**Hand-over note: bench concentricity gauge**

The customer supplies target shooters and gun shops who load their own rifle cartridges. They need a gauge that shows how far a bullet runs out of true with its case, and that lets the user push a bent bullet straight without moving the cartridge to another tool. They expect to sell 4,000 a year.

**What it must do**
- Take cartridges from .22 to .45 calibre, 45 to 85 mm long, with case heads 9 to 15 mm across and pointed or round-nosed bullets.
- These are loaded rounds, so nothing may touch the primer.
- Follow up to 0.5 mm of total runout and show it in steps of 0.025 mm. The gauge's own shake must stay under one step.
- Let the reading point be set along the bare part of the bullet.
- Push the bullet sideways with up to 150 N from the fingers, without marking it and without the cartridge jumping out.
- Users check long runs of one cartridge size. Changing cartridges must not lose the setting, and must take no more than 25 N of hand force.
- All settings are made without tools.

**What it must fit**
- The dealers stock and calibrate one dial indicator: 0.001 in a division, 57 mm dial, 9.525 mm (3/8 in) stem, about 130 mm from contact point to tail. The gauge must use it.
- In use it may take 350 mm of bench length and 200 mm of depth. It is kept on a shelf with 150 mm of headroom.
- It weighs no more than 1.8 kg. It stands free, or is held down with M6 or 1/4 in screws.

**Where it is used**
Indoors, on a loading bench, among brass dust, case lubricant and oil.

**Design reasoning**

## What the 150 N does to a cartridge

Rolling a cartridge by finger loads nothing. Straightening sets the design. I lay out a 78 mm cartridge with a 12 mm head. Its head is held 55.3 mm from the push, and its bullet 14.2 mm beyond the push.

- Share at the bullet's end: 150 × 55.3 / 69.5 = 119 N. The head takes 31 N.
- A tapered seat turns side force into end thrust, which tries to open the centres. The seats must therefore be slim, or the closing force high.
- The closing force is also what the hand pulls against, and that is limited to 25 N.

## Choices that fix the layout

| Choice | Alternative | Why it loses |
|---|---|---|
| Cartridge between two hollow centres | V-blocks under the case | A 150 N side push on a 45° flank needs about 150 N of hold-down |
| Indicator lying flat behind the cartridge, dial up | Indicator upright above it | 92 mm axis height + 4 + 129 = 225 mm, against 150 |
| 20° taper for the bullet | 60° centre | At friction 0.1 it thrusts 119 × tan(30° − 5.7°) = 54 N, more than the hand may pull |
| Three interchangeable bullet spindles | One 20° taper for all calibres | With an 11.5 mm mouth, a 5.7 mm bullet sinks 16 mm before it touches |
| Bullet centre held by its spring, and locked for blunt bullets only | A lock for every bullet | It must be worked for each bent one |
| Aluminium frame | Iron frame | The web alone is about 108 cm³: 0.29 kg becomes 0.78 kg, and the gauge 1.9 kg |

The frame is one web with a barrel at each end, 116 mm apart. The left barrel carries the case spindle, which sets the length. The right one carries the sprung bullet spindle. A cradle on a rail between them holds the indicator behind and the straightening screw in front, on one line. The straightening force thus closes through cradle, rail, frame and centres, and doesn't push the gauge along the bench.

## Closing force against hand force

The spring has 0.85 mm wire, 11.5 mm outside diameter and 9 active coils. Its rate is 81,500 × 0.85⁴ / (8 × 10.65³ × 9) = 0.49 N/mm.

| State | Length, from 53.5 free | Force |
|---|---|---|
| No cartridge, knob against the bush | 31.0 mm | 11.0 N |
| Loaded, knob 3.2 mm off the bush | 27.8 mm | 12.6 N |
| Knob pulled 15 mm | 12.8 mm | 19.9 N |

The 20° nose thrusts 119 × tan(10° − 5.7°) = 9 N. The 45° cup thrusts 31 × tan(22.5° − 5.7°) = 9 N. Both are below 12.6 N. A 60° cup would thrust 14 N and let go.

A collar on the bush's floor seats the spring, and its sleeve stops the pull before the coils close. The spindle's shoulder sweeps 69 mm² × 15 mm = 1 cm³ of air, so a 1.5 mm hole vents the bush into the gap round its tail.

## Keeping shake out of the reading

A cartridge turning in fixed seats doesn't show a constant offset between the centres. It does show shake. The case spindle is locked, so its 0.04 mm of play drops out.

The bullet spindle must slide. It runs in one bush, its 12 mm nose at the mouth and its 7.5 mm shank in the floor, 41.7 mm apart, with 0.01 mm of play at each. The fitted spindle's seat shakes 0.01 + 0.02 × 15.1 / 41.7 = 0.017 mm. The large spindle reaches further out and gives 0.021 mm.

The bush is tight in the barrel only over an 8.5 mm band between the two guides. The nose stops short of that band even at full pull.

Side load bends the spindle most at the relief behind its shoulder, 6.7 mm across. The floor reacts with 119 × 15.1 / 38.7 = 46 N, which gives 46 × 28.8 / 29.4 = 45 MPa. That is low for stainless steel.

## Locking without marking the spindle

A screw crosses 15 mm below the case spindle's axis and pushes a brass wedge under it. The wedge's hollow flank runs all round, so it works however it is turned. Finger torque of 0.3 N·m on the 32 mm wheel gives about 0.3 / (0.2 × 0.008) = 190 N along the screw and lifts the spindle with up to 320 N. Friction of 0.1 on the wedge itself leaves about 230 N. On two sides that holds about 46 N, against a spring of 12.6 N. With the bullet spindle locked too, a 150 N push on a round-nosed .35 bullet raises that load to an estimated 12.6 × 150 / 58 = 33 N. A snap ring draws the wedge back with the screw.

The bullet spindle's spring alone would let that round-nosed bullet go at an estimated 58 N. So a brass M4 thumbscrew, the nose screw, presses on the spindle's nose through the barrel and a 5 mm hole in the bush. Finger torque of 0.15 N·m on its 16 mm head gives about 0.15 / (0.2 × 0.004) = 190 N. At friction 0.1 on two sides that holds 38 N, and 50 N with the spring, against the 33 N. The screw leans 45° to the front, clear of the cradle and of a cartridge being lifted out. It is eased half a turn before the knob is pulled, and stays eased for pointed bullets.

## A cradle that grips harder when pushed

The cradle rides on the rail's top and hooks under its lower bevels. A slit ending in a 5 mm hole leaves a 2.0 mm hinge, and a lever draws the front jaw in. Straightening pushes the front arm outwards, which closes that jaw further. If the hinge took the whole moment it would see 150 × 13.6 / (16 × 2.04² / 6) = 184 MPa, still below the yield of 6061-T6, about 275 MPa. Closing the jaw with the lever bends the hinge the same way; that stress has yet to be added, and the hinge lengthened if the sum passes yield.

The throat is 26 mm wide, so the cradle slides over the 20 mm case spindle. The rail's top lies 28.5 mm below the axis, which leaves room for a finger under the case.

## Pieces and how they are made at 4,000 a year

| Piece | Material | Process and what it asks |
|---|---|---|
| Frame | Aluminium A356 | Gravity die cast, milled, bored, powder coated. Parted along the web, 2° draft, 2 mm stock under the feet and on the rail seat. From solid it would need a 4.2 kg block |
| Rail | 6061-T6 | Sawn from an extrusion, milled, anodised; screw heads below its top |
| Cradle | 6061-T6 | Milled from bar, drilled, anodised; round throat and notch, square upper corners in the rail slot, a slit of saw width |
| Case spindle | Hardened shaft steel | Turned, ground |
| Bullet spindles (3) | Stainless 303 | Turned, bored, ground; reliefs for the wheel |
| Bush | Phosphor bronze | Turned, cross-drilled for the vent and the nose screw, and reamed in one chucking |
| Wedge, collar | Brass C360 | Turned, drilled, parted off |
| Nose screw | Brass C360 | Turned, knurled, threaded; softer than the spindle |
| Lock screw, two thumbscrews | 11SMnPb30 | Turned, knurled, threaded; zinc plated or blackened |
| Lock wheel | 6061-T6 | Turned, knurled, reamed |
| Screw tip | PA6 | Turned; soft against the bullet |
| Spring | Spring steel | Coiled |
| Label | PET film | Die cut |

Bought: indicator, 35 mm ball knob, M4 clamping lever and washer, M5 × 12 rail screws, snap ring, and two O-rings that limit the plunger's drop.

## Order of assembly

1. Press the bush into the right barrel from outside, its 5 mm hole in line with the barrel's thread.
2. Grease the rail, slide the cradle onto it, lower both, and screw the rail down with the cradle aside. Fit the lever.
3. From inside the opening, put collar, spring and bullet spindle into the bush. Screw on the knob, then fit the nose screw.
4. Slide in the case spindle. Join lock screw, wheel, wedge and snap ring, and screw them in as a unit.
5. Press the tip onto the straightening screw and fit it. Fit the indicator, its O-rings and its screw, then the label.

## Check against the brief

| Target | Verdict |
|---|---|
| .22 to .45 calibre, 45 to 85 mm, heads 9 to 15 mm | Met by three spindles, a cup open from 8 to 16 mm and 127 mm of case spindle travel |
| Primer untouched | Met: a 9 mm head sits 8.5 mm deep and the floor is at 11 |
| 0.5 mm runout in 0.025 mm steps | Met: 6.9 mm of plunger travel, and a division of 0.001 in, which is 0.025 mm |
| Shake under 0.025 mm | Met at 0.021 mm or less, but only with all three spindles ground to suit their bush |
| Reading point along the bullet | Met: 98 mm of cradle travel. Some .22 bullets leave an estimated 5 mm bare for the 4 mm tip |
| 150 N sideways | Met at friction 0.1 for the pointed .30 bullet laid out here. Below about 0.07 the spring lets it go, so it must be tried oiled too, and the nose screw tightened for pointed bullets if it slips. To be tested for pointed bullets that touch the mouth's edge and not the taper, as at .35. To be tested for round noses before release, with the nose screw tight and both spindles oiled: the spring alone holds an estimated 93 N at .30 and 58 N at .35. With the screw it holds 50 N of thrust, against an estimated 33 N at .35, but most of that is friction, which oil can lower |
| No marks on the bullet | To be tested, with the nylon tip |
| Change without losing the setting | Met for the bullet and 12 mm head laid out here: they need 14.6 of the 15 mm pull. The same bullet on a 9 mm head needs 18 mm, so it must be tilted out: to be tested. If it catches, the pull must grow past 18 mm, with a shorter collar sleeve and the spring and bush to suit |
| Hand force 25 N | Met: 19.9 N, or 22 N with a spring 10% strong |
| No tools | Met: wheel, lever, ball knob and knurled screws, all worked by hand |
| Stocked indicator | Met: 9.55 mm bore for its stem |
| 350 × 200 mm, 150 mm high | Met: at most 312 mm long with the knob out, about 180 deep, 115 high |
| 1.8 kg | Met: 1.4 kg |
| Free-standing or screwed down | Met: open 7 mm slots in the feet. Unscrewed, it must be held while the knob is pulled |
| Brass dust, case lubricant and oil | Not shown: the bullet spindle slides with 0.01 mm of play and has no wiper. Its slide must be run with dust and oil before release, and a wiper added at the bush's mouth if it sticks |

Two smaller compromises remain. Height errors in seat, rail and cradle can put the plunger an estimated 0.25 mm off the axis, which hardly alters a reading. On a dry rail, a push high on the short cradle can cock it, so the rail is greased.

design.py (build123d, millimetres) builds the pieces and their assembly, and ends with product, the parts list, where each made piece names the folder of its shop programs. Its other words: bodies: what moves as one, the first standing still; joins: how the copies of a body hold; joints: a tree, each at 0 in the pose drawn; after: joints that move first; holds_by: the pair that keeps a setting, or hand, or load; flexible: thin and springy; stops: copies that meet at the end of a range; couples: gears, screws, belts and cables; followers: pushed along until they touch; springs: their two ends; order: each copy with the way it comes from, and how far; show: about six seconds of the product at work; comes_out: pulls right out; beside: lies by the product; prop: only held or worked on; yearly: how many are made in a year; spec: the ratings, loads, sizes and flows of such a product; turn: leaves its place by turning; aside: pushed off its place meanwhile; tolerances: datums, sizes and fits that matter, by piece. Part 1 of 2:

FILE: design.py
"""Bench concentricity gauge: two hollow centres hold a cartridge, and a dial indicator reads its bullet's runout."""

from math import asin, atan, cos, degrees, pi, radians, sin, sqrt, tan

from build123d import *
from build123d.topology import topo_explore_connected_faces


# Frame, parted along the middle of its web
AXIS_Z = 92
FRAME_X = 100  # half the length
POST_X = 58  # half the opening between the posts
WEB_Y = 4.5  # half the web
LEFT_BARREL_D, RIGHT_BARREL_D = 34, 25
RIB_W, RIB_Y, RIB_LEAN, RIB_DRAFT = 10, 14.5, 4, 3
RIM_W, RIM_Y, RIM_Z, RIM_R, RIM_DRAFT = 10.5, 8.5, 46.5, 12, 30
BASE_Z, FLANGE_Y, FLANGE_LIFT = 12.5, 12.5, 4.5
FOOT_W, FOOT_Y, TOE_Z, TOE_R = 28, 36, 8.5, 3.4
SLOT_W, SLOT_Y = 7, 24  # takes an M6 or 1/4 in bench screw
SEAT_X, SEAT_Z = 57, 54
BOSS_D, BOSS_Y = 22, 18
DRAFT, STOCK, BLEND, EDGE, SMALL_EDGE = 2, 2, 2.4, 2, 1.5
SLOPE = tan(radians(DRAFT))

# Case spindle and its lock
CASE_BORE, PLAY, CASE_SPINDLE_L = 20, 0.04, 114
CASE_SPINDLE_CHAMFER = 0.8
CUP_ANGLE, CUP_D, CUP_FLOOR_D, CUP_L = 45, 16, 8, 11  # takes case heads of 8.5 to 15.5 mm
CUP_SLOPE = tan(radians(CUP_ANGLE / 2))
LOCK_X, LOCK_DROP = -(FRAME_X + POST_X) / 2, 15
LOCK_Z = AXIS_Z - LOCK_DROP
WEDGE_BORE, WEDGE_D, WEDGE_FLOOR_Y, WEDGE_Y, WEDGE_L, WEDGE_HOLE = 15, 14.9, 5, -16, 12.5, 8.1
RING_WIRE, RING_GAP, RING_AT, RING_GROOVE_D, RING_GROOVE_R = 0.8, 2, 13, 7.2, 0.5  # DIN 7993 A8, which draws the wedge back
LOCK_M, LOCK_PITCH, LOCK_SHANK_L, LOCK_THREAD_L = 8, 1.25, 33, 16
LOCK_NECK_D, LOCK_NECK_L = 12, 9.5
WHEEL_D, WHEEL_T, WHEEL_BORE, WHEEL_GRIP, STUD_PROUD = 32, 7, 10, 0.05, 1  # the knurls inside the press fits are drawn plain
WHEEL_CHAMFER, KNURL_PITCH, KNURL_DEPTH = 1, 1, 0.2  # the knurls of the wheel and the thumbscrews are drawn straight, not crossed

# Bullet spindles, measured from the nose
KNOB_GAP, KNOB_PULL = 3.2, 15
BULLET_SPINDLE_L, NOSE_D = 61, 12
NOSE_L, SHANK_D, GUIDE_PLAY, LEAD_IN = 26, 7.5, 0.01, 0.3  # nose and shank are ground, and both run in the bush
NOSE_ANGLE, MOUTH_R = 20, 0.5  # the seat's taper: at friction 0.1, 150 N on the straightening screw drives the spindle back with 9 N
NOSE_SLOPE = tan(radians(NOSE_ANGLE / 2))
MOUTH_D, NOSE_HOLE_D, NOSE_HOLE_L = 6.8, 4, 15  # for .27 to .35 bullets
SMALL_MOUTH_D, SMALL_HOLE_D = 4.5, 2.8  # for .22 to .26 and slender match bullets
LARGE_MOUTH_D, LARGE_HOLE_D, BELL_D, BELL_L = 11.5, 7, 14, 6  # for blunt bullets to .45
KNOB_M, KNOB_PITCH, KNOB_THREAD_L, RELIEF_D, RELIEF_W, GRIND_RELIEF = 6, 1, 11, 4.6, 2.5, 0.4
KNOB_D, KNOB_H = 35, 30.5
KNOB_DEPTH, INSERT_D, INSERT_L, INSERT_WAIST = 12, 10, 13.5, 8.5  # the ball is moulded round the insert's waist
SPARE_X, SMALL_SPARE_Y, LARGE_SPARE_Y = -55, 28, 48  # the two spindles that aren't fitted lie behind the web
NOSE_X = FRAME_X + KNOB_GAP - BULLET_SPINDLE_L

# Bush, collar and spring in the right barrel
BUSH_BORE, BUSH_L, BUSH_FLOOR = 16, FRAME_X - POST_X, 3
BAND_AT, BAND_L, BAND_GRIP, PILOT_PLAY, BUSH_TAIL_D = 28, 8.5, 0.05, 0.02, 15.5  # only a band between the two guides is tight, so that they keep their size
VENT_D, VENT_AT = 1.5, (BAND_AT + BAND_L + BUSH_L - BUSH_FLOOR) / 2  # the spring's room breathes through the gap round the bush's tail
COLLAR_D, COLLAR_T, COLLAR_SLEEVE_D, COLLAR_HOLE = 11.5, 1, 9.5, 7.7
SPRING_D, SPRING_WIRE, SPRING_COILS, SPRING_FREE = 11.5, 0.85, 9, 53.5  # 12.5 N as loaded, 20 N at full pull
SPRING_X, COLLAR_X = NOSE_X + NOSE_L, FRAME_X - BUSH_FLOOR
SPRING_L = COLLAR_X - COLLAR_T - SPRING_X
COLLAR_SLEEVE_L = SPRING_L - KNOB_PULL

# Nose screw, which locks the bullet spindle for blunt bullets; it leans 45 degrees to the front, and is drawn eased by half a turn
NOSE_SCREW_M, NOSE_SCREW_PITCH, NOSE_SCREW_L, NOSE_SCREW_AT, NOSE_SCREW_HOLE = 4, 0.7, 14, 5, 5
NOSE_SCREW_X = POST_X + NOSE_SCREW_AT
NOSE_SCREW_TIP = (NOSE_D + NOSE_SCREW_PITCH) / 2  # from the spindles' axis

# Rail, bevelled above and below
RAIL_L, RAIL_W, RAIL_H, RAIL_NECK, RAIL_LAND = 111, 21.2, 9.5, 15.6, 0.6
RAIL_SCREW_X, RAIL_SCREW_M, RAIL_SCREW_L = 32, 5, 12
RAIL_HOLE, RAIL_CBORE_D, RAIL_CBORE_L = 5.5, 9.5, 5.5
SEAT_PITCH, SEAT_TAP_L, SEAT_DRILL_L = 0.8, 10, 12.5
RAIL_BEVEL = (RAIL_W - RAIL_NECK) / 2
RAIL_NECK_H = RAIL_H - RAIL_LAND - 2 * RAIL_BEVEL

# Cradle, measured from the spindles' axis
CRADLE_X, CRADLE_W = 29, 16
CRADLE_FRONT, CRADLE_BACK, CRADLE_BOTTOM = -20.5, 34, -37.5
FRONT_ARM_Z, REAR_ARM_Z, THROAT_R = 7, 10, 13
NOTCH_Y, NOTCH_Z, NOTCH_R = 25, -9.5, 3.5  # the corner is round
JAW_PLAY, JAW_RELIEF = 0.04, 0.3  # on the rail's lower bevels, and beside its neck and edges
SLIT_Y, SLIT_W, KEYHOLE_Z, KEYHOLE_D = -4.3, 1, -17, 5
LEVER_M, LEVER_PITCH, LEVER_STUD, LEVER_HOLE, LEVER_TAP_L, LEVER_DRILL_L = 4, 0.7, 25, 4.5, 27.5, 30
LEVER_Z, LEVER_L, LEVER_H, LEVER_HUB_D, LEVER_HUB_H, LEVER_SEAT, LEVER_ANGLE = -23.5, 20, 15.5, 11, 12, 1.5, 229
LEVER_TAPER, LEVER_FLUTES = 0.7, 11
WASHER_D, WASHER_BORE, WASHER_T = 9, 4.3, 0.8  # under the lever
STEM_D, STEM_BORE = 9.525, 9.55  # 3/8 in stem of an ASME B89.1.10 group 2 indicator
STEM_SCREW_Y = 23

# Thumbscrews
THUMB_M, THUMB_PITCH, THUMB_RUNOUT, THUMB_D, THUMB_T = 5, 0.8, 2, 16, 4
STEM_SCREW_L, PUSH_SCREW_L, PUSH_SCREW_Y = 10, 21, -33
TIP_D, TIP_L, TIP_HOLE_D, TIP_HOLE_L = 4, 5, 2.3, 3.2
SPIGOT_D, SPIGOT_L, SPIGOT_LEAD = 2.35, 3, 0.3  # knurled, to bite into the nylon tip

# Dial indicator, measured from its plunger's axis under the dial's centre
DIAL_Y = 66
BEZEL_D, BEZEL_BORE, BEZEL_Z, BEZEL_H, BEZEL_FLUTES = 57, 51, 6, 6.5, 48
HOUSING_D, HOUSING_Z, BACK_T = 54, -8, 1
LUG_D, LUG_T, LUG_Z, LUG_HOLE = 16, 6.35, -19, 6.5
STEM_END, SLEEVE_END, SLEEVE_D = -49, 40, 8
DIAL_D, DIAL_Z, DIAL_T, DIVISIONS, MM_A_TURN = 36, 8.5, 0.5, 100, 2.54
COUNTER_AT, COUNTER_D, HAND_L = (-4, -11), 11, 24
PLUNGER_D, POINT_D, POINT_L, CAP_AT, CAP_D, CAP_L = 4.5, 5.5, 7, 60, 8, 7
FACE_LOCK_ANGLE, FACE_LOCK_Z, FACE_LOCK_D = 23, 4, 7
PLUNGER_DROP, ORING_BORE, ORING_CORD = 0.6, 4, 1.5

# Label
LABEL_X, LABEL_Z, LABEL_W, LABEL_H, LABEL_R, LABEL_T = 59, 29.8, 41, 30, 2.5, 0.2

# Inert cartridge that the gauge holds, with its bullet out of true
CASE_L, CASE_D, SHOULDER_D, SHOULDER_AT, NECK_D, NECK_AT = 52.5, 12, 11.6, 41, 8.7, 45
BULLET_D, BULLET_SHANK_L, BULLET_SEATED, OGIVE_R, OGIVE_L, RUNOUT = 7.8, 9.2, 5, 45, 16.5, 0.4
OGIVE_SEAT = OGIVE_R * sin(radians(NOSE_ANGLE / 2))  # where the ogive is tangent to the seat's taper
TIP_SEAT_D = BULLET_D - 2 * OGIVE_R * (1 - cos(radians(NOSE_ANGLE / 2)))
TIP_SEAT_X = NOSE_X + (MOUTH_D - TIP_SEAT_D) / 2 / NOSE_SLOPE
HEAD_X = TIP_SEAT_X - OGIVE_SEAT - BULLET_SHANK_L - CASE_L
CUP_X = HEAD_X + (CUP_D - CASE_D) / 2 / CUP_SLOPE
BULLET_LEAN = degrees(RUNOUT / 2 / (TIP_SEAT_X - CRADLE_X))
POINT_Y = (BULLET_D - RUNOUT) / 2

CHAMFER, THREAD_CHAMFER = 0.5, 1
UP = (Align.CENTER, Align.CENTER, Align.MIN)
DOWN = (Align.CENTER, Align.CENTER, Align.MAX)
STANDING = (Align.CENTER, Align.MIN)


def corners(part, inside):
    """The sharp inside or outside edges of the casting's front half."""
    found = ShapeList()
    for edge in part.edges().filter_by(lambda e: (e @ 0.5).Y < -0.01):
        normals = [Face(f).normal_at(edge @ 0.5) for f in topo_explore_connected_faces(edge, part)]
        a, b = normals[0], normals[-1]
        if a.dot(b) < 0.99 and part.is_inside(edge @ 0.5 + (a - b).normalized() * 0.05) == inside:
            found.append(edge)
    return found


def make_base():
    """The front half of the flange and its slotted feet, as cast."""
    inner, slot = FRAME_X - FOOT_W, FRAME_X - FOOT_W / 2
    with BuildPart() as base:
        with BuildSketch(Plane.XY.offset(-STOCK)) as plan:
            Polygon((0, 0), (0, -FLANGE_Y), (inner, -FLANGE_Y), (inner + FOOT_Y * SLOPE, -FOOT_Y), (FRAME_X - FOOT_Y * SLOPE, -FOOT_Y), (FRAME_X, 0), align=None)
            with Locations((slot, -SLOT_Y)):
                Trapezoid(SLOT_W + 2 * SLOT_Y * SLOPE, SLOT_Y, 90 - DRAFT, align=(Align.CENTER, Align.MAX), mode=Mode.SUBTRACT)
            fillet([v for v in plan.vertices() if v.X > 0 and v.Y < 0], TOE_R)
            mirror(about=Plane.YZ)
        extrude(amount=BASE_Z + STOCK, dir=(0, 0, 1))
        with BuildSketch(Plane.YZ):
            Polygon((0, -STOCK), (0, BASE_Z), (-FOOT_Y, TOE_Z), (-FOOT_Y, FOOT_Y * SLOPE - STOCK), align=None)
        extrude(amount=FRAME_X, both=True, mode=Mode.INTERSECT)
        with BuildSketch(Plane.XZ):
            with Locations((0, FLANGE_LIFT)):
                RectangleRounded(2 * inner - 1, 20, TOE_R, align=(Align.CENTER, Align.MAX))
        extrude(amount=FOOT_Y, taper=-DRAFT, mode=Mode.SUBTRACT)
    return base.part


def make_casting():
    """The frame as it leaves the die, with stock under the feet and on the rail's seat."""
    base = make_base()
    with BuildPart() as casting:
        # end ribs, web, and the rim round the opening
        with BuildSketch(Plane.XZ):
            with Locations((FRAME_X, 0)):
                Rectangle(2 * RIB_W, AXIS_Z + 10, align=STANDING)
        extrude(amount=RIB_Y + 2, taper=RIB_DRAFT)
        split(bisect_by=Plane((0, -RIB_Y, BASE_Z), z_dir=(0, cos(radians(RIB_LEAN)), -sin(radians(RIB_LEAN)))))
        mirror(about=Plane.YZ)
        with BuildSketch(Plane.XZ):
            Rectangle(2 * FRAME_X, AXIS_Z + 10, align=STANDING)
        extrude(amount=WEB_Y)
        with BuildSketch(Plane.XZ.offset(WEB_Y)):
            with Locations((0, RIM_Z)):
                RectangleRounded(2 * (POST_X + RIM_W), AXIS_Z, RIM_R, align=STANDING)
        extrude(amount=RIM_Y - WEB_Y, taper=RIM_DRAFT)
        with Locations((0, 0, BASE_Z / 2)):
            Box(2 * FRAME_X + 2, 2 * FOOT_Y, AXIS_Z - BASE_Z / 2, align=UP, mode=Mode.INTERSECT)
        for inside in (False, True):
            fillet([e for e in corners(casting.part, inside) if abs((e @ 0.5).X) < FRAME_X and BASE_Z < (e @ 0.5).Z < AXIS_Z - 1], BLEND + 0.1)
        # barrels and base, trimmed to the drafted outline
        for side, d in ((-1, LEFT_BARREL_D), (1, RIGHT_BARREL_D)):
            with BuildSketch(Plane.YZ):
                with Locations((0, AXIS_Z)):
                    Circle(d / 2)
            extrude(amount=side * (FRAME_X + 1))
        add(base)
        with BuildSketch(Plane.XZ):
            Rectangle(2 * FRAME_X, 3 * AXIS_Z)
            with Locations((0, SEAT_Z + STOCK)):
                RectangleRounded(2 * POST_X, AXIS_Z, 1.5, align=STANDING, mode=Mode.SUBTRACT)
        extrude(amount=FOOT_Y + 1, taper=DRAFT, mode=Mode.INTERSECT)
        fillet(corners(casting.part, True), BLEND)
        fillet([e for e in corners(casting.part, False) if (e @ 0.5).Z > FLANGE_LIFT + 2], EDGE)
        fillet([e for e in corners(casting.part, False) if (e @ 0.5).Z < BASE_Z and abs((e @ 0.5).X) < POST_X], SMALL_EDGE)
        # boss for the spindle lock
        with BuildSketch(Plane.XZ):
            with Locations((LOCK_X, LOCK_Z)):
                Circle(BOSS_D / 2 + BOSS_Y * SLOPE)
        extrude(amount=BOSS_Y, taper=DRAFT)
        fillet(casting.edges(Select.LAST).group_by(Axis.Y)[0], SMALL_EDGE)
        fillet(corners(casting.part, True), SMALL_EDGE)
        mirror(about=Plane.XZ)
    return casting.part


def make_frame():
    casting = make_casting()
    with BuildPart() as frame:
        add(casting)
        split(bisect_by=Plane.XY)
        with Locations((0, 0, SEAT_Z)):
            Box(2 * SEAT_X, 2 * FOOT_Y, 2 * STOCK, align=UP, mode=Mode.SUBTRACT)
            with GridLocations(2 * RAIL_SCREW_X, 0, 2, 1):
                Cylinder(RAIL_SCREW_M / 2, SEAT_TAP_L, align=DOWN, mode=Mode.SUBTRACT)
                Cylinder((RAIL_SCREW_M - SEAT_PITCH) / 2, SEAT_DRILL_L, align=DOWN, mode=Mode.SUBTRACT)
        with Locations(Plane((0, 0, AXIS_Z), z_dir=(1, 0, 0))):
            Cylinder(CASE_BORE / 2, FRAME_X + 1, align=DOWN, mode=Mode.SUBTRACT)
            Cylinder(BUSH_BORE / 2, FRAME_X + 1, align=UP, mode=Mode.SUBTRACT)
        with Locations(Plane((NOSE_SCREW_X, 0, AXIS_Z), z_dir=(0, -1, 1))):
            Cylinder(NOSE_SCREW_M / 2, RIGHT_BARREL_D, align=UP, mode=Mode.SUBTRACT)
        with Locations(Plane((LOCK_X, WEDGE_FLOOR_Y, LOCK_Z), z_dir=(0, 1, 0))):
            Cylinder(WEDGE_BORE / 2, 2 * BOSS_Y, align=DOWN, mode=Mode.SUBTRACT)
            Cylinder(LOCK_M / 2, BOSS_Y, align=UP, mode=Mode.SUBTRACT)
    return frame.part


def make_case_spindle():
    """The cup's face is at z = 0."""
    with BuildPart() as spindle:
        Cylinder((CASE_BORE - PLAY) / 2, CASE_SPINDLE_L, align=DOWN)
        chamfer(spindle.edges().filter_by(GeomType.CIRCLE), CASE_SPINDLE_CHAMFER)
        Cone(CUP_FLOOR_D / 2, CUP_D / 2, (CUP_D - CUP_FLOOR_D) / 2 / CUP_SLOPE, align=DOWN, mode=Mode.SUBTRACT)
        Cylinder(CUP_FLOOR_D / 2, CUP_L, align=DOWN, mode=Mode.SUBTRACT)
    return spindle.part


def make_lock_wedge():
    # its hollow flank runs all round, and bears under the case spindle however it is turned
    with BuildPart() as wedge:
        Cylinder(WEDGE_D / 2, WEDGE_L, align=UP)
        chamfer(wedge.edges().group_by(Axis.Z)[0], CHAMFER)
        Hole(WEDGE_HOLE / 2)
        with Locations((0, 0, -WEDGE_Y)):
            Torus(LOCK_DROP, (CASE_BORE - PLAY) / 2, mode=Mode.SUBTRACT)
    return wedge.part


def make_lock_screw():
    """The shoulder at z = 0 pushes the wedge; the far end is knurled into the wheel."""
    with BuildPart() as screw:
        Cylinder(LOCK_M / 2, LOCK_SHANK_L, align=DOWN)
        Cylinder(LOCK_NECK_D / 2, LOCK_NECK_L, align=UP)
        Cylinder((WHEEL_BORE + WHEEL_GRIP) / 2, LOCK_NECK_L + WHEEL_T + STUD_PROUD, align=UP)
        chamfer(screw.edges().group_by(Axis.Z)[0], THREAD_CHAMFER)
        chamfer(screw.edges().group_by(Axis.Z)[-1], CHAMFER)
        with Locations((0, 0, -RING_AT)):
            Torus(RING_GROOVE_D / 2 + RING_GROOVE_R, RING_GROOVE_R, mode=Mode.SUBTRACT)
    return screw.part


def knurl(d, height):
    """The grooves round a rim that stands on z = 0."""
    with BuildPart() as grooves:
        with BuildSketch():
            with PolarLocations(d / 2, round(pi * d / KNURL_PITCH)):
                RegularPolygon(KNURL_DEPTH, 4)
        extrude(amount=height)
    return grooves.part


def make_lock_wheel():
    grooves = knurl(WHEEL_D, WHEEL_T)
    with BuildPart() as wheel:
        Cylinder(WHEEL_D / 2, WHEEL_T, align=UP)
        chamfer(wheel.edges().filter_by(GeomType.CIRCLE), WHEEL_CHAMFER)
        Hole(WHEEL_BORE / 2)
        chamfer(wheel.edges(Select.LAST).filter_by(GeomType.CIRCLE), CHAMFER)
        add(grooves, mode=Mode.SUBTRACT)
    return wheel.part


def bullet_spindle(mouth, hole, bell=0):
    """The nose's face is at z = -bell, and the knob's thread at the top."""
    nose_r, shank_r = (NOSE_D - GUIDE_PLAY) / 2, (SHANK_D - GUIDE_PLAY) / 2
    with BuildPart() as spindle:
        Cylinder(nose_r, NOSE_L, align=UP)
        chamfer(spindle.edges().group_by(Axis.Z)[-1], LEAD_IN)
        if bell:
            Cylinder(BELL_D / 2, bell, align=DOWN)
        chamfer(spindle.edges().group_by(Axis.Z)[0], CHAMFER)
        Cylinder(shank_r, BULLET_SPINDLE_L, align=UP)
        chamfer(spindle.edges().group_by(Axis.Z)[-1], LEAD_IN)
        with Locations((0, 0, BULLET_SPINDLE_L)):
            Cylinder(KNOB_M / 2, KNOB_THREAD_L, align=UP)
        chamfer(spindle.edges().group_by(Axis.Z)[-1], (KNOB_M - RELIEF_D) / 2)
        # reliefs for the thread and the grinding wheel
        reliefs = [(RELIEF_D / 2, BULLET_SPINDLE_L), (shank_r - GRIND_RELIEF, NOSE_L)] + [(nose_r - GRIND_RELIEF, 0)] * (bell > 0)
        with BuildSketch(Plane.XZ):
            with Locations(*reliefs):
                Rectangle(1, RELIEF_W, align=Align.MIN)
        revolve(axis=Axis.Z, mode=Mode.SUBTRACT)
        # seat for the bullet, and room for its tip
        with Locations((0, 0, -bell)):
            Cone(mouth / 2, hole / 2, (mouth - hole) / 2 / NOSE_SLOPE, align=UP, mode=Mode.SUBTRACT)
            Cylinder(hole / 2, NOSE_HOLE_L, align=UP, mode=Mode.SUBTRACT)
        fillet(spindle.edges().group_by(Axis.Z)[0].sort_by(SortBy.RADIUS)[0], MOUTH_R)
    return spindle.part


def make_bullet_spindle():
    return bullet_spindle(MOUTH_D, NOSE_HOLE_D)


def make_small_bullet_spindle():
    return bullet_spindle(SMALL_MOUTH_D, SMALL_HOLE_D)


def make_large_bullet_spindle():
    return bullet_spindle(LARGE_MOUTH_D, LARGE_HOLE_D, BELL_L)

def make_spindle_bush():
    # lines the whole barrel, and guides the nose at one end and the shank at the other
    with BuildPart() as bush:
        Cylinder(BUSH_TAIL_D / 2, BUSH_L, align=UP)
        Cylinder((BUSH_BORE - PILOT_PLAY) / 2, BAND_AT, align=UP)
        with Locations((0, 0, BAND_AT)):
            Cylinder((BUSH_BORE + BAND_GRIP) / 2, BAND_L, align=UP)
        Cylinder(NOSE_D / 2, BUSH_L - BUSH_FLOOR, align=UP, mode=Mode.SUBTRACT)
        Hole(SHANK_D / 2)
        chamfer(bush.edges().group_by(Axis.Z)[0], LEAD_IN)
        with Locations(Plane((BUSH_TAIL_D / 2, 0, VENT_AT), z_dir=(1, 0, 0))):
            Hole(VENT_D / 2, BUSH_TAIL_D / 2)
        with Locations(Plane((0, 0, NOSE_SCREW_AT), z_dir=(-1, -1, 0))):
            Cylinder(NOSE_SCREW_HOLE / 2, BUSH_BORE, align=UP, mode=Mode.SUBTRACT)
    return bush.part


def make_spindle_collar():
    # spring seat and pull stop, which lies on the bush's floor
    with BuildPart() as collar:
        Cylinder(COLLAR_D / 2, COLLAR_T, align=DOWN)
        Cylinder(COLLAR_SLEEVE_D / 2, COLLAR_T + COLLAR_SLEEVE_L, align=DOWN)
        Hole(COLLAR_HOLE / 2)
    return collar.part


def make_spindle_spring():
    with BuildPart() as spring:
        Cylinder(SPRING_D / 2, SPRING_L, align=UP)
        Hole(SPRING_D / 2 - SPRING_WIRE)
    return spring.part


def both_sides(half):
    return half + [(-y, z) for y, z in reversed(half)]


def jaw_section():
    """The cradle rides on the rail's top and hooks under its lower bevels."""
    neck, edge, hook = RAIL_NECK / 2 + JAW_RELIEF, RAIL_W / 2 + JAW_RELIEF, RAIL_NECK_H + JAW_RELIEF - JAW_PLAY * sqrt(2)
    return [(neck, 0), (neck, hook), (edge, hook + RAIL_BEVEL), (edge, RAIL_H)]  # the slot's upper corners are square

def make_rail():
    with BuildPart() as rail:
        with BuildSketch(Plane.YZ):
            Polygon(*both_sides([(RAIL_NECK / 2, 0), (RAIL_NECK / 2, RAIL_NECK_H), (RAIL_W / 2, RAIL_NECK_H + RAIL_BEVEL), (RAIL_W / 2, RAIL_H - RAIL_BEVEL),
                                 (RAIL_NECK / 2, RAIL_H)]), align=None)
        extrude(amount=RAIL_L / 2, both=True)
        with Locations((0, 0, RAIL_H)), GridLocations(2 * RAIL_SCREW_X, 0, 2, 1):
            CounterBoreHole(RAIL_HOLE / 2, RAIL_CBORE_D / 2, RAIL_CBORE_L)
    return rail.part


def make_cradle():
    """The keyhole slit lets the front jaw close on the rail."""
    with BuildPart() as cradle:
        with BuildSketch(Plane.YZ) as side:
            with BuildLine():
                Polyline((THROAT_R, 0), (THROAT_R, REAR_ARM_Z), (CRADLE_BACK, REAR_ARM_Z), (CRADLE_BACK, NOTCH_Z), (NOTCH_Y, NOTCH_Z), (NOTCH_Y, CRADLE_BOTTOM),
                         (CRADLE_FRONT, CRADLE_BOTTOM), (CRADLE_FRONT, FRONT_ARM_Z), (-THROAT_R, FRONT_ARM_Z), (-THROAT_R, 0))
                CenterArc((0, 0), THROAT_R, 180, 180)
            make_face()
            fillet(side.vertices().sort_by_distance((NOTCH_Y, NOTCH_Z))[0], NOTCH_R)
            with Locations((0, SEAT_Z - AXIS_Z)):
                Polygon(*both_sides(jaw_section()), align=None, mode=Mode.SUBTRACT)
            with Locations((SLIT_Y, KEYHOLE_Z)):
                Circle(KEYHOLE_D / 2, mode=Mode.SUBTRACT)
                Rectangle(SLIT_W, KEYHOLE_Z - CRADLE_BOTTOM, align=(Align.CENTER, Align.MAX), mode=Mode.SUBTRACT)
        extrude(amount=CRADLE_W / 2, both=True)
        with Locations(Plane.XZ):
            Cylinder(STEM_BORE / 2, CRADLE_BACK, align=DOWN, mode=Mode.SUBTRACT)
            Cylinder(THUMB_M / 2, -CRADLE_FRONT, align=UP, mode=Mode.SUBTRACT)
        with Locations(Plane((0, CRADLE_FRONT, LEVER_Z), z_dir=(0, -1, 0))):
            Hole(LEVER_HOLE / 2, SLIT_Y - CRADLE_FRONT)
            Hole(LEVER_M / 2, LEVER_TAP_L)
            Hole((LEVER_M - LEVER_PITCH) / 2, LEVER_DRILL_L)
        with Locations((0, STEM_SCREW_Y, REAR_ARM_Z)):
            Hole(THUMB_M / 2, REAR_ARM_Z)
    return cradle.part


def thumbscrew(length, d=THUMB_M):
    """The knurled head stands on z = 0."""
    grooves = knurl(THUMB_D, THUMB_T)
    with BuildPart() as screw:
        Cylinder(THUMB_D / 2, THUMB_T, align=UP)
        chamfer(screw.edges().filter_by(GeomType.CIRCLE), CHAMFER)
        add(grooves, mode=Mode.SUBTRACT)
        Cylinder(d / 2, length, align=DOWN)
        chamfer(screw.edges().group_by(Axis.Z)[0], CHAMFER)
    return screw.part


def make_indicator_screw():
    return thumbscrew(STEM_SCREW_L)


def make_nose_screw():
    return thumbscrew(NOSE_SCREW_L, NOSE_SCREW_M)


def make_straightening_screw():
    blank = thumbscrew(PUSH_SCREW_L)
    with BuildPart() as screw:
        add(blank)
        with Locations((0, 0, -PUSH_SCREW_L)):
            Cylinder(SPIGOT_D / 2, SPIGOT_L, align=DOWN)
        chamfer(screw.edges().group_by(Axis.Z)[0], SPIGOT_LEAD)
    return screw.part


def make_screw_tip():
    with BuildPart() as tip:
        Cylinder(TIP_D / 2, TIP_L, align=DOWN)
        Cylinder(TIP_HOLE_D / 2, TIP_HOLE_L, align=DOWN, mode=Mode.SUBTRACT)
    return tip.part


def make_label():
    with BuildPart() as label:
        with BuildSketch():
            RectangleRounded(LABEL_W, LABEL_H, LABEL_R)
        extrude(amount=LABEL_T)
    return label.part


# Bought parts


def make_rail_screw():
    with BuildPart() as screw:
        Cylinder(4.25, RAIL_SCREW_M, align=UP)
        Cylinder(RAIL_SCREW_M / 2, RAIL_SCREW_L, align=DOWN)
        chamfer(screw.edges().group_by(Axis.Z)[0] + screw.edges().group_by(Axis.Z)[-1], CHAMFER)
        with BuildSketch(Plane.XY.offset(RAIL_SCREW_M)):
            RegularPolygon(2, 6, major_radius=False)
        extrude(amount=-2.75, mode=Mode.SUBTRACT)
    return screw.part


def make_wedge_ring():
    gap = degrees(2 * asin(RING_GAP / LOCK_M))
    with BuildPart() as ring:
        Torus(LOCK_M / 2, RING_WIRE / 2, major_angle=360 - gap, rotation=(0, 0, gap / 2))
    return ring.part


def make_ball_knob():
    insert = make_knob_insert()
    with BuildPart() as knob:
        with Locations((0, 0, KNOB_H - KNOB_D / 2)):
            Sphere(KNOB_D / 2)
        split(bisect_by=Plane.XY)
        Cylinder(KNOB_M / 2, KNOB_DEPTH, align=UP, mode=Mode.SUBTRACT)
        add(insert, mode=Mode.SUBTRACT)
    return knob.part


def make_knob_insert():
    with BuildPart() as insert:
        Cylinder(INSERT_WAIST / 2, INSERT_L, align=UP)
        with Locations((0, 0, 0), (0, 0, 2 * INSERT_L / 3)):
            Cylinder(INSERT_D / 2, INSERT_L / 3, align=UP)
        Cylinder(KNOB_M / 2, KNOB_DEPTH, align=UP, mode=Mode.SUBTRACT)
    return insert.part


def make_lever_washer():
    with BuildPart() as washer:
        Cylinder(WASHER_D / 2, WASHER_T, align=UP)
        Hole(WASHER_BORE / 2)
    return washer.part


def make_lever_stud():
    with BuildPart() as stud:
        Cylinder(4, LEVER_SEAT, align=UP)
        Cylinder(2.6, LEVER_HUB_H - 0.3, align=UP)
        Cylinder(LEVER_M / 2, LEVER_STUD, align=DOWN)
        chamfer(stud.edges().group_by(Axis.Z)[0], CHAMFER)
        with BuildSketch(Plane.XY.offset(LEVER_HUB_H)):
            RegularPolygon(1.25, 6, major_radius=False)
        extrude(amount=-2, mode=Mode.SUBTRACT)
    return stud.part


def make_lever_handle():
    with BuildPart() as handle:
        for x, z, w, h in ((2, LEVER_HUB_H - 3, 7.5, 4.5), (0.45 * LEVER_L, LEVER_HUB_H - 0.8, 3.2, 3.4), (LEVER_L, LEVER_H - 1.3, 2.6, 2.6)):
            with BuildSketch(Plane((x, 0, z), x_dir=(0, 1, 0), z_dir=(1, 0, 0))):
                Ellipse(w / 2, h / 2)
        loft()
        fillet(handle.edges().group_by(Axis.X)[-1], 0.8)
        with Locations((0, 0, LEVER_SEAT)):
            Cone(LEVER_HUB_D / 2, LEVER_HUB_D / 2 - LEVER_TAPER, LEVER_HUB_H - LEVER_SEAT, align=UP)
        # flutes round the hub, clear of the arm
        with Locations((0, 0, LEVER_HUB_H / 2)), PolarLocations(LEVER_HUB_D / 2 + 0.1, LEVER_FLUTES, 60, 240, endpoint=True):
            Cylinder(0.7, LEVER_HUB_H + 2, rotation=(0, -degrees(LEVER_TAPER / (LEVER_HUB_H - LEVER_SEAT)), 0), mode=Mode.SUBTRACT)
        with Locations((0, 0, LEVER_HUB_H)):
            CounterBoreHole(2.6, 3.4, 2)
    return handle.part


def make_indicator_housing():
    with BuildPart() as housing:
        with Locations((0, 0, HOUSING_Z)):
            Cylinder(HOUSING_D / 2, BEZEL_Z - HOUSING_Z, align=UP)
        with Locations(Plane.XZ):
            Cylinder(STEM_D / 2, -STEM_END, align=UP)
            Cylinder(SLEEVE_D / 2, SLEEVE_END, align=DOWN)
            Hole(PLUNGER_D / 2 + 0.03)
    return housing.part


def make_indicator_back():
    with BuildPart() as back:
        with Locations((0, 0, HOUSING_Z)):
            Cylinder(HOUSING_D / 2 - 0.3, BACK_T, align=DOWN)
        with BuildSketch(Plane.YZ):
            with Locations((0, LUG_Z)):
                Rectangle(LUG_D, HOUSING_Z - LUG_Z, align=STANDING)
                Circle(LUG_D / 2)
                Circle(LUG_HOLE / 2, mode=Mode.SUBTRACT)
        extrude(amount=LUG_T / 2, both=True)
    return back.part


def make_indicator_bezel():
    with BuildPart() as bezel:
        with Locations((0, 0, BEZEL_Z)):
            Cylinder(BEZEL_D / 2, BEZEL_H, align=UP)
            chamfer(bezel.edges().group_by(Axis.Z)[-1], 0.8)
            with PolarLocations(BEZEL_D / 2 + 1.2, BEZEL_FLUTES):
                Cylinder(1.7, BEZEL_H, align=UP, mode=Mode.SUBTRACT)
        with Locations((0, 0, DIAL_Z)):
            Cylinder(BEZEL_BORE / 2, BEZEL_H, align=UP, mode=Mode.SUBTRACT)
    return bezel.part


def make_indicator_scale():
    """It turns with the bezel, to set the zero."""
    with BuildPart() as ring:
        with BuildSketch(Plane.XY.offset(DIAL_Z)):
            Circle(BEZEL_BORE / 2)
            Circle(DIAL_D / 2 + 0.05, mode=Mode.SUBTRACT)
            for count, length, width in ((DIVISIONS, 2, 0.2), (10, 3.5, 0.4)):
                with PolarLocations(BEZEL_BORE / 2 - 0.8 - length / 2, count, 90):
                    Rectangle(length, width, mode=Mode.SUBTRACT)
        extrude(amount=DIAL_T)
    return ring.part


def make_indicator_dial():
    with BuildPart() as dial:
        with BuildSketch(Plane.XY.offset(DIAL_Z)):
            Circle(DIAL_D / 2)
            with Locations(COUNTER_AT), PolarLocations(COUNTER_D / 2 - 0.6, 10, 90):
                Rectangle(1.2, 0.25, mode=Mode.SUBTRACT)
        extrude(amount=DIAL_T)
    return dial.part


def make_indicator_lens():
    with BuildPart() as lens:
        with Locations((0, 0, BEZEL_Z + BEZEL_H)):
            Cylinder(BEZEL_BORE / 2, 0.8, align=DOWN)
    return lens.part


def pointer(length, hub_d, lift):
    with BuildPart() as hand:
        with BuildSketch(Plane.XY.offset(lift)):
            Polygon((-hub_d / 5, 0), (hub_d / 5, 0), (0.15, length), (-0.15, length), align=None)
        extrude(amount=0.3)
        Cylinder(hub_d / 2, lift + 0.6, align=UP)
    return hand.part


def make_indicator_hand():
    return pointer(HAND_L, 4, 1.3)


def make_indicator_counter():
    return pointer(COUNTER_D / 2 - 1, 2.6, 0.3)


def make_indicator_plunger():
    """The contact point's ball touches z = 0."""
    with BuildPart() as plunger:
        with Locations((0, 0, 1.5)):
            Sphere(1.5)
            Cone(1.5, POINT_D / 2 - 0.5, POINT_L / 2 - 0.5, align=UP)
        with Locations((0, 0, POINT_L)):
            Cylinder(POINT_D / 2, POINT_L / 2 - 1, align=DOWN)
            Cylinder(PLUNGER_D / 2, DIAL_Y + CAP_AT - POINT_Y - POINT_L, align=UP)
    return plunger.part


def make_indicator_cap():
    with BuildPart() as cap:
        Cylinder(CAP_D / 2, CAP_L, align=UP)
        chamfer(cap.edges().filter_by(GeomType.CIRCLE), 0.8)
        with PolarLocations(CAP_D / 2, 20):
            Box(0.5, 0.5, 2 * CAP_L, rotation=(0, 0, 45), mode=Mode.SUBTRACT)
    return cap.part


def make_indicator_face_lock():
    """Its knurled head presses on the bezel's rim."""
    with BuildPart() as lock:
        with Locations((0, 0, (BEZEL_D - HOUSING_D) / 2)):
            Cylinder(FACE_LOCK_D / 2, 4, align=UP)
            chamfer(lock.edges().group_by(Axis.Z)[-1], CHAMFER)
            with PolarLocations(FACE_LOCK_D / 2, 18):
                Box(0.5, 0.5, 8, rotation=(0, 0, 45), mode=Mode.SUBTRACT)
        Cylinder(1.5, 2, align=UP)
    return lock.part


def make_stop_ring():
    with BuildPart() as ring:
        Torus((ORING_BORE + ORING_CORD) / 2, ORING_CORD / 2)
    return ring.part


def make_bullet():
    """It leans about the circle on which the bullet spindle holds it, at z = 0."""
    start, base = -OGIVE_SEAT, -OGIVE_SEAT - BULLET_SHANK_L - BULLET_SEATED
    tip_r = BULLET_D / 2 - OGIVE_R + sqrt(OGIVE_R**2 - OGIVE_L**2)
    with BuildPart() as bullet:
        with BuildSketch(Plane.XZ.rotated((-BULLET_LEAN, 0, 0))):
            with BuildLine():
                Polyline((tip_r, start + OGIVE_L), (0, start + OGIVE_L), (0, base), (BULLET_D / 2, base), (BULLET_D / 2, start))
                TangentArc((BULLET_D / 2, start), (tip_r, start + OGIVE_L), tangent=(0, 1))
            make_face()
        revolve(axis=Axis.Z.located(Rot(-BULLET_LEAN, 0, 0)))
    return bullet.part


def make_cartridge_case():
    bullet = Pos(0, 0, TIP_SEAT_X - HEAD_X) * make_bullet()
    r = CASE_D / 2
    with BuildPart() as case:
        with BuildSketch(Plane.XZ):
            Polygon((0, 0), (r, 0), (r, 1.3), (r - 0.8, 1.3), (r - 0.8, 2.6), (r, 3.8), (SHOULDER_D / 2, SHOULDER_AT), (NECK_D / 2, NECK_AT), (NECK_D / 2, CASE_L), (0, CASE_L), align=None)
        revolve(axis=Axis.Z)
        add(bullet, mode=Mode.SUBTRACT)
    return case.part


def on_axis(x):
    return Pos(x, 0, AXIS_Z) * Rot(0, 90, 0)


def to_front(x, y, z):
    return Pos(x, y, z) * Rot(90, 0, 0)


def to_back(x, y, z):
    return Pos(x, y, z) * Rot(-90, 0, 0)


def on_bench(y):
    """A spare spindle rests on the ends of its land and its shank."""
    land, lean = NOSE_L - LEAD_IN, degrees(atan((NOSE_D - SHANK_D) / 2 / (BULLET_SPINDLE_L - NOSE_L)))
    return Pos(SPARE_X + land, y, 0) * Rot(0, 90 + lean, 0) * Pos((GUIDE_PLAY - NOSE_D) / 2, 0, -land)


if __name__ == "__main__":
    indicator = Pos(CRADLE_X, DIAL_Y, AXIS_Z)
    lever = to_front(CRADLE_X, CRADLE_FRONT - WASHER_T, AXIS_Z + LEVER_Z) * Rot(0, 0, LEVER_ANGLE)
    ring_y = DIAL_Y + SLEEVE_END + PLUNGER_DROP + ORING_CORD / 2
    rail_screw, stop_ring = make_rail_screw(), make_stop_ring()
    assembly = Compound(children=[
        Location() * make_frame(),  # Frame-1
        to_front(LABEL_X, -WEB_Y, LABEL_Z) * make_label(),  # Label-1
        Pos(0, 0, SEAT_Z) * make_rail(),  # Rail-1
        *[Pos(x, 0, SEAT_Z + RAIL_H - RAIL_CBORE_L) * rail_screw for x in (-RAIL_SCREW_X, RAIL_SCREW_X)],  # Rail screw
        on_axis(CUP_X) * make_case_spindle(),  # Case spindle-1
        to_back(LOCK_X, WEDGE_Y, LOCK_Z) * make_lock_wedge(),  # Lock wedge-1
        to_front(LOCK_X, WEDGE_Y, LOCK_Z) * make_lock_screw(),  # Lock screw-1
        to_front(LOCK_X, WEDGE_Y + RING_AT, LOCK_Z) * make_wedge_ring(),  # Wedge ring-1
        to_front(LOCK_X, WEDGE_Y - LOCK_NECK_L, LOCK_Z) * make_lock_wheel(),  # Lock wheel-1
        on_axis(POST_X) * make_spindle_bush(),  # Spindle bush-1
        on_axis(NOSE_X) * make_bullet_spindle(),  # Bullet spindle-1
        on_bench(SMALL_SPARE_Y) * make_small_bullet_spindle(),  # Small bullet spindle-1
        on_bench(LARGE_SPARE_Y) * make_large_bullet_spindle(),  # Large bullet spindle-1
        on_axis(SPRING_X) * make_spindle_spring(),  # Spindle spring-1
        on_axis(COLLAR_X) * make_spindle_collar(),  # Spindle collar-1
        on_axis(FRAME_X + KNOB_GAP) * make_ball_knob(),  # Ball knob-1
        on_axis(FRAME_X + KNOB_GAP) * make_knob_insert(),  # Knob insert-1
        Pos(NOSE_SCREW_X, 0, AXIS_Z) * Rot(45, 0, 0) * Pos(0, 0, NOSE_SCREW_TIP + NOSE_SCREW_L) * make_nose_screw(),  # Nose screw-1
        Pos(CRADLE_X, 0, AXIS_Z) * make_cradle(),  # Cradle-1
        to_front(CRADLE_X, CRADLE_FRONT, AXIS_Z + LEVER_Z) * make_lever_washer(),  # Lever washer-1
        lever * make_lever_stud(),  # Lever stud-1
        lever * make_lever_handle(),  # Lever handle-1
        to_front(CRADLE_X, PUSH_SCREW_Y, AXIS_Z) * make_straightening_screw(),  # Straightening screw-1
        to_front(CRADLE_X, PUSH_SCREW_Y + PUSH_SCREW_L, AXIS_Z) * make_screw_tip(),  # Screw tip-1
        Pos(CRADLE_X, STEM_SCREW_Y, AXIS_Z + STEM_D / 2 + STEM_SCREW_L) * make_indicator_screw(),  # Indicator screw-1
        indicator * make_indicator_housing(),  # Indicator housing-1
        indicator * make_indicator_back(),  # Indicator back-1
        indicator * make_indicator_bezel(),  # Indicator bezel-1
        indicator * make_indicator_scale(),  # Indicator scale-1
        indicator * make_indicator_dial(),  # Indicator dial-1
        indicator * make_indicator_lens(),  # Indicator lens-1
        indicator * Pos(0, 0, DIAL_Z + DIAL_T) * make_indicator_hand(),  # Indicator hand-1
        indicator * Pos(*COUNTER_AT, DIAL_Z + DIAL_T) * make_indicator_counter(),  # Indicator counter-1
        indicator * Rot(0, 0, FACE_LOCK_ANGLE) * Pos(HOUSING_D / 2, 0, FACE_LOCK_Z) * Rot(0, 90, 0) * make_indicator_face_lock(),  # Indicator face lock-1
        to_back(CRADLE_X, POINT_Y, AXIS_Z) * make_indicator_plunger(),  # Indicator plunger-1
        to_back(CRADLE_X, DIAL_Y + CAP_AT, AXIS_Z) * make_indicator_cap(),  # Indicator cap-1
        *[to_back(CRADLE_X, ring_y + k * ORING_CORD, AXIS_Z) * stop_ring for k in (0, 1)],  # Stop ring
        on_axis(HEAD_X) * make_cartridge_case(),  # Cartridge case-1
        on_axis(TIP_SEAT_X) * make_bullet(),  # Bullet-1
    ])


def thread(d, pitch, start, end, male=True):
    return {"male": male, "d": d, "pitch": pitch, "from": start, "to": end}


def on_nose_screw(r):
    """The point on the nose screw's axis at this distance from the spindles' axis."""
    return [NOSE_SCREW_X, -r * sqrt(0.5), AXIS_Z + r * sqrt(0.5)]


INDICATOR = "dial indicator 0 to 1 in x 0.001 in, 57 mm bezel, 3/8 in stem, lug back, sprung plunger"
LEVER = "adjustable clamping lever M4 x 25, lever 20 mm, zinc"
KNOB = "ball knob with brass insert 35 mm, M6, black"
CARTRIDGE = "inert dummy cartridge, .30 calibre"
INDICATOR_BODY = [f"Indicator {n}-1" for n in ("housing", "back", "dial", "face lock")]

INDICATOR_BEZEL = [f"Indicator {n}-1" for n in ("bezel", "scale", "lens")]
INDICATOR_ALL = INDICATOR_BODY + INDICATOR_BEZEL + [f"Indicator {n}-1" for n in ("plunger", "cap", "hand", "counter")]
PLUNGER = ["Indicator plunger-1", "Indicator cap-1", "Stop ring-1", "Stop ring-2"]
PULLED, SPARES = ["Bullet spindle-1", "Ball knob-1", "Knob insert-1"], ["Small bullet spindle-1", "Large bullet spindle-1"]
PUSH_TURN = 360 * (-(BULLET_D + RUNOUT) / 2 - (PUSH_SCREW_Y + PUSH_SCREW_L + TIP_L)) / THUMB_PITCH
PUSH_IN = CRADLE_FRONT - PUSH_SCREW_Y - THUMB_RUNOUT
PLUNGER_IN = DIAL_Y + STEM_END - POINT_Y - POINT_L
DIAL_IN = DIAL_Y - BEZEL_D / 2 - CRADLE_BACK
SPINDLE_IN = CRADLE_X - TIP_D / 2 - CUP_X
LIFT = 40
PUSH_FORCE, NOSE_SHARE = 150, (CRADLE_X - HEAD_X) / (TIP_SEAT_X - HEAD_X)
BULLET_SPINDLE = {"material": "stainless steel 303", "finish": "polished steel",
                  "threads": [thread(KNOB_M, KNOB_PITCH, [0, 0, BULLET_SPINDLE_L + RELIEF_W], [0, 0, BULLET_SPINDLE_L + KNOB_THREAD_L])]}
EMPTY = {"work.slide": LIFT, "plunger": 5}  # the cartridge is out, and the plunger is held back

product = {
    "name": "Bench concentricity gauge",
    "yearly": 4000,
    "pieces": {
        "Frame": {"folder": "frame", "material": "aluminium A356", "finish": "#8f2029 paint",
                  "threads": [thread(LOCK_M, LOCK_PITCH, [LOCK_X, WEDGE_FLOOR_Y, LOCK_Z], [LOCK_X, BOSS_Y, LOCK_Z], False),
                              thread(NOSE_SCREW_M, NOSE_SCREW_PITCH, on_nose_screw(RIGHT_BARREL_D / 2), on_nose_screw(BUSH_BORE / 2), False)]},
        "Label": {"folder": "label", "material": "PET", "finish": "white plastic"},
        "Rail": {"folder": "rail", "material": "aluminium 6061-T6", "finish": "aluminium"},
        "Cradle": {"folder": "cradle", "material": "aluminium 6061-T6", "finish": "aluminium",
                   "threads": [thread(THUMB_M, THUMB_PITCH, [0, CRADLE_FRONT, 0], [0, -THROAT_R, 0], False),
                               thread(THUMB_M, THUMB_PITCH, [0, STEM_SCREW_Y, REAR_ARM_Z], [0, STEM_SCREW_Y, STEM_D / 2], False)]},
        "Case spindle": {"folder": "case_spindle", "material": "hardened shaft steel", "finish": "polished steel"},
        "Lock wedge": {"folder": "lock_wedge", "material": "brass C360", "finish": "brass"},
        "Lock screw": {"folder": "lock_screw", "material": "free-cutting steel 11SMnPb30", "finish": "zinc steel",
                       "threads": [thread(LOCK_M, LOCK_PITCH, [0, 0, -LOCK_SHANK_L], [0, 0, LOCK_THREAD_L - LOCK_SHANK_L])]},
        "Lock wheel": {"folder": "lock_wheel", "material": "aluminium 6061-T6", "finish": "aluminium"},
        "Bullet spindle": {"folder": "bullet_spindle", **BULLET_SPINDLE},
        "Small bullet spindle": {"folder": "small_bullet_spindle", **BULLET_SPINDLE},
        "Large bullet spindle": {"folder": "large_bullet_spindle", **BULLET_SPINDLE},
        "Spindle bush": {"folder": "spindle_bush", "material": "phosphor bronze", "finish": "bronze"},
        "Spindle collar": {"folder": "spindle_collar", "material": "brass C360", "finish": "brass"},
        "Spindle spring": {"folder": "spindle_spring", "material": "spring steel", "finish": "steel"},
        "Nose screw": {"folder": "nose_screw", "material": "brass C360", "finish": "brass",
                       "threads": [thread(NOSE_SCREW_M, NOSE_SCREW_PITCH, [0, 0, -NOSE_SCREW_L], [0, 0, -THUMB_RUNOUT])]},

        "Straightening screw": {"folder": "straightening_screw", "material": "free-cutting steel 11SMnPb30", "finish": "blackened steel",
                                "threads": [thread(THUMB_M, THUMB_PITCH, [0, 0, -PUSH_SCREW_L], [0, 0, -THUMB_RUNOUT])]},
        "Screw tip": {"folder": "screw_tip", "material": "PA6", "finish": "white plastic"},
        "Indicator screw": {"folder": "indicator_screw", "material": "free-cutting steel 11SMnPb30", "finish": "blackened steel",
                            "threads": [thread(THUMB_M, THUMB_PITCH, [0, 0, -STEM_SCREW_L], [0, 0, -THUMB_RUNOUT])]},
        "Rail screw": {"bought": "ISO4762 M5x12", "finish": "blackened steel"},
        "Wedge ring": {"bought": "round wire snap ring DIN 7993 A8, on a shaft 8, wire 0.8", "material": "spring steel", "finish": "steel, oiled", "grams": 0.09, "flexible": True},
        "Ball knob": {"bought": KNOB, "material": "phenolic plastic", "finish": "#26272a plastic", "grams": 28},
        "Knob insert": {"bought": KNOB, "material": "brass", "finish": "brass", "grams": 6,
                        "threads": [thread(KNOB_M, KNOB_PITCH, [0, 0, 0], [0, 0, KNOB_DEPTH], False)]},
        "Lever washer": {"bought": "ISO7089 M4"},
        "Lever stud": {"bought": LEVER, "material": "mild steel", "finish": "blackened steel", "grams": 5,
                       "threads": [thread(LEVER_M, LEVER_PITCH, [0, 0, 0], [0, 0, -LEVER_STUD])]},
        "Lever handle": {"bought": LEVER, "material": "zinc die casting", "finish": "#96959a paint", "grams": 6},
        "Indicator housing": {"bought": INDICATOR, "material": "zinc die casting", "finish": "chrome", "grams": 105},
        "Indicator back": {"bought": INDICATOR, "material": "zinc die casting", "finish": "black paint", "grams": 25},
        "Indicator bezel": {"bought": INDICATOR, "material": "aluminium", "finish": "black paint", "grams": 10},
        "Indicator scale": {"bought": INDICATOR, "material": "aluminium", "finish": "white paint", "grams": 1.5},
        "Indicator dial": {"bought": INDICATOR, "material": "aluminium", "finish": "white paint", "grams": 1.5},
        "Indicator lens": {"bought": INDICATOR, "material": "acrylic", "finish": "clear", "grams": 2},
        "Indicator hand": {"bought": INDICATOR, "material": "aluminium", "finish": "black paint", "grams": 0.1},
        "Indicator counter": {"bought": INDICATOR, "material": "aluminium", "finish": "black paint", "grams": 0.02},
        "Indicator face lock": {"bought": INDICATOR, "material": "brass", "finish": "nickel", "grams": 1.5},
        "Indicator plunger": {"bought": INDICATOR, "material": "stainless steel 420", "finish": "polished steel", "grams": 15},
        "Indicator cap": {"bought": INDICATOR, "material": "mild steel", "finish": "blackened steel", "grams": 2.5},
        "Stop ring": {"bought": "ORING 4x1.5", "material": "rubber NBR", "finish": "black rubber"},
        "Cartridge case": {"bought": CARTRIDGE, "prop": True, "material": "brass", "finish": "brass", "grams": 11},
        "Bullet": {"bought": CARTRIDGE, "material": "copper", "finish": "copper", "grams": 10},
    },
    "bodies": {
        "frame": ["Frame-1"],
        "lock": ["Lock screw-1", "Lock wheel-1", "Lock wedge-1", "Wedge ring-1"],
        "case spindle": ["Case spindle-1"],
        "cartridge": ["Cartridge case-1", "Bullet-1"],
        "bullet spindle": PULLED,
        "nose lock": ["Nose screw-1"],
        "cradle": ["Cradle-1", "Lever washer-1"],
        "stem lock": ["Indicator screw-1"],
        "indicator": INDICATOR_BODY,
        "lever": ["Lever stud-1", "Lever handle-1"],
        "straightener": ["Straightening screw-1", "Screw tip-1"],
        "plunger": PLUNGER,
        "bezel": INDICATOR_BEZEL,
        "hand": ["Indicator hand-1"],
        "counter": ["Indicator counter-1"],
    },
    "joins": [
        ["Label-1", "Frame-1", "glue"],  # self-adhesive
        ["Lock wheel-1", "Lock screw-1", "press"],
        ["Wedge ring-1", "Lock screw-1", "snap"],
        ["Spindle bush-1", "Frame-1", "press"],
        ["Screw tip-1", "Straightening screw-1", "press"],
        ["Stop ring-1", "Indicator plunger-1", "press"],
        ["Stop ring-2", "Indicator plunger-1", "press"],
    ],
    "joints": [
        {"name": "lock", "type": "screw", "on": "frame", "moves": "lock", "at": [LOCK_X, WEDGE_Y, LOCK_Z], "axis": [0, 1, 0], "pitch": LOCK_PITCH,
         "range": [360 * (WEDGE_FLOOR_Y - WEDGE_Y - LOCK_SHANK_L) / LOCK_PITCH, 0], "comes_out": True},
        {"name": "length", "type": "slide", "on": "frame", "moves": "case spindle", "at": [LOCK_X, 0, AXIS_Z], "axis": [1, 0, 0], "range": [-FRAME_X - CUP_X, SPINDLE_IN],
         "after": {**EMPTY, "lock": -180}, "comes_out": True, "holds_by": ["Lock wedge-1", "Case spindle-1"]},
        {"name": "work", "type": "turn-slide", "on": "frame", "moves": "cartridge", "at": [HEAD_X, 0, AXIS_Z], "axis": [0, 0, 1], "about": [1, 0, 0],
         "range": {"slide": [0, LIFT], "turn": [-720, 720]}, "after": {"lock": -180, "length": -10, "knob": KNOB_PULL}, "comes_out": True,
         "holds_by": ["Bullet spindle-1", "Bullet-1"]},
        {"name": "knob", "type": "slide", "on": "frame", "moves": "bullet spindle", "at": [SPRING_X, 0, AXIS_Z], "axis": [1, 0, 0], "range": [-KNOB_GAP, KNOB_PULL], "after": EMPTY},
        {"name": "nose lock", "type": "screw", "on": "frame", "moves": "nose lock", "at": on_nose_screw(RIGHT_BARREL_D / 2), "axis": [0, sqrt(0.5), -sqrt(0.5)], "pitch": NOSE_SCREW_PITCH,
         "range": [360 * (NOSE_SCREW_TIP - RIGHT_BARREL_D / 2) / NOSE_SCREW_PITCH, 180], "comes_out": True},
        {"name": "cradle", "type": "slide", "on": "frame", "moves": "cradle", "at": [CRADLE_X, 0, SEAT_Z + RAIL_H], "axis": [1, 0, 0],
         "range": [CRADLE_W / 2 - SEAT_X - CRADLE_X, SEAT_X - CRADLE_W / 2 - CRADLE_X],
         "after": {**EMPTY, "lever": -90, "lock": -180, "length": -40}, "holds_by": ["Cradle-1", "Rail-1"]},
        # one swing of the handle; lifted and set back on its teeth, it unscrews right out
        {"name": "lever", "type": "screw", "on": "cradle", "moves": "lever", "at": [CRADLE_X, CRADLE_FRONT, AXIS_Z + LEVER_Z], "axis": [0, 1, 0], "pitch": LEVER_PITCH, "range": [-180, 0]},
        {"name": "straighten", "type": "screw", "on": "cradle", "moves": "straightener", "at": [CRADLE_X, CRADLE_FRONT, AXIS_Z], "axis": [0, 1, 0], "pitch": THUMB_PITCH,
         "range": [360 * (CRADLE_FRONT - PUSH_SCREW_Y - PUSH_SCREW_L) / THUMB_PITCH, 360 * PUSH_IN / THUMB_PITCH], "after": EMPTY, "comes_out": True},
        {"name": "stem lock", "type": "screw", "on": "cradle", "moves": "stem lock", "at": [CRADLE_X, STEM_SCREW_Y, AXIS_Z + REAR_ARM_Z], "axis": [0, 0, -1], "pitch": THUMB_PITCH,
         "range": [360 * (STEM_D / 2 - REAR_ARM_Z) / THUMB_PITCH, 0], "comes_out": True},
        {"name": "indicator", "type": "slide", "on": "cradle", "moves": "indicator", "at": [CRADLE_X, STEM_SCREW_Y, AXIS_Z], "axis": [0, 1, 0], "range": [-DIAL_IN, CRADLE_BACK - POINT_Y],
         "after": {"stem lock": -180}, "comes_out": True, "holds_by": ["Indicator screw-1", "Indicator housing-1"]},
        # the stop rings, as set, leave this much of the indicator's 25 mm; they slide along the plunger by hand
        {"name": "plunger", "type": "slide", "on": "indicator", "moves": "plunger", "at": [CRADLE_X, DIAL_Y, AXIS_Z], "axis": [0, 1, 0], "range": [-PLUNGER_DROP, PLUNGER_IN]},
        {"name": "zero", "type": "hinge", "on": "indicator", "moves": "bezel", "at": [CRADLE_X, DIAL_Y, AXIS_Z + BEZEL_Z], "axis": [0, 0, 1],
         "holds_by": ["Indicator face lock-1", "Indicator bezel-1"]},
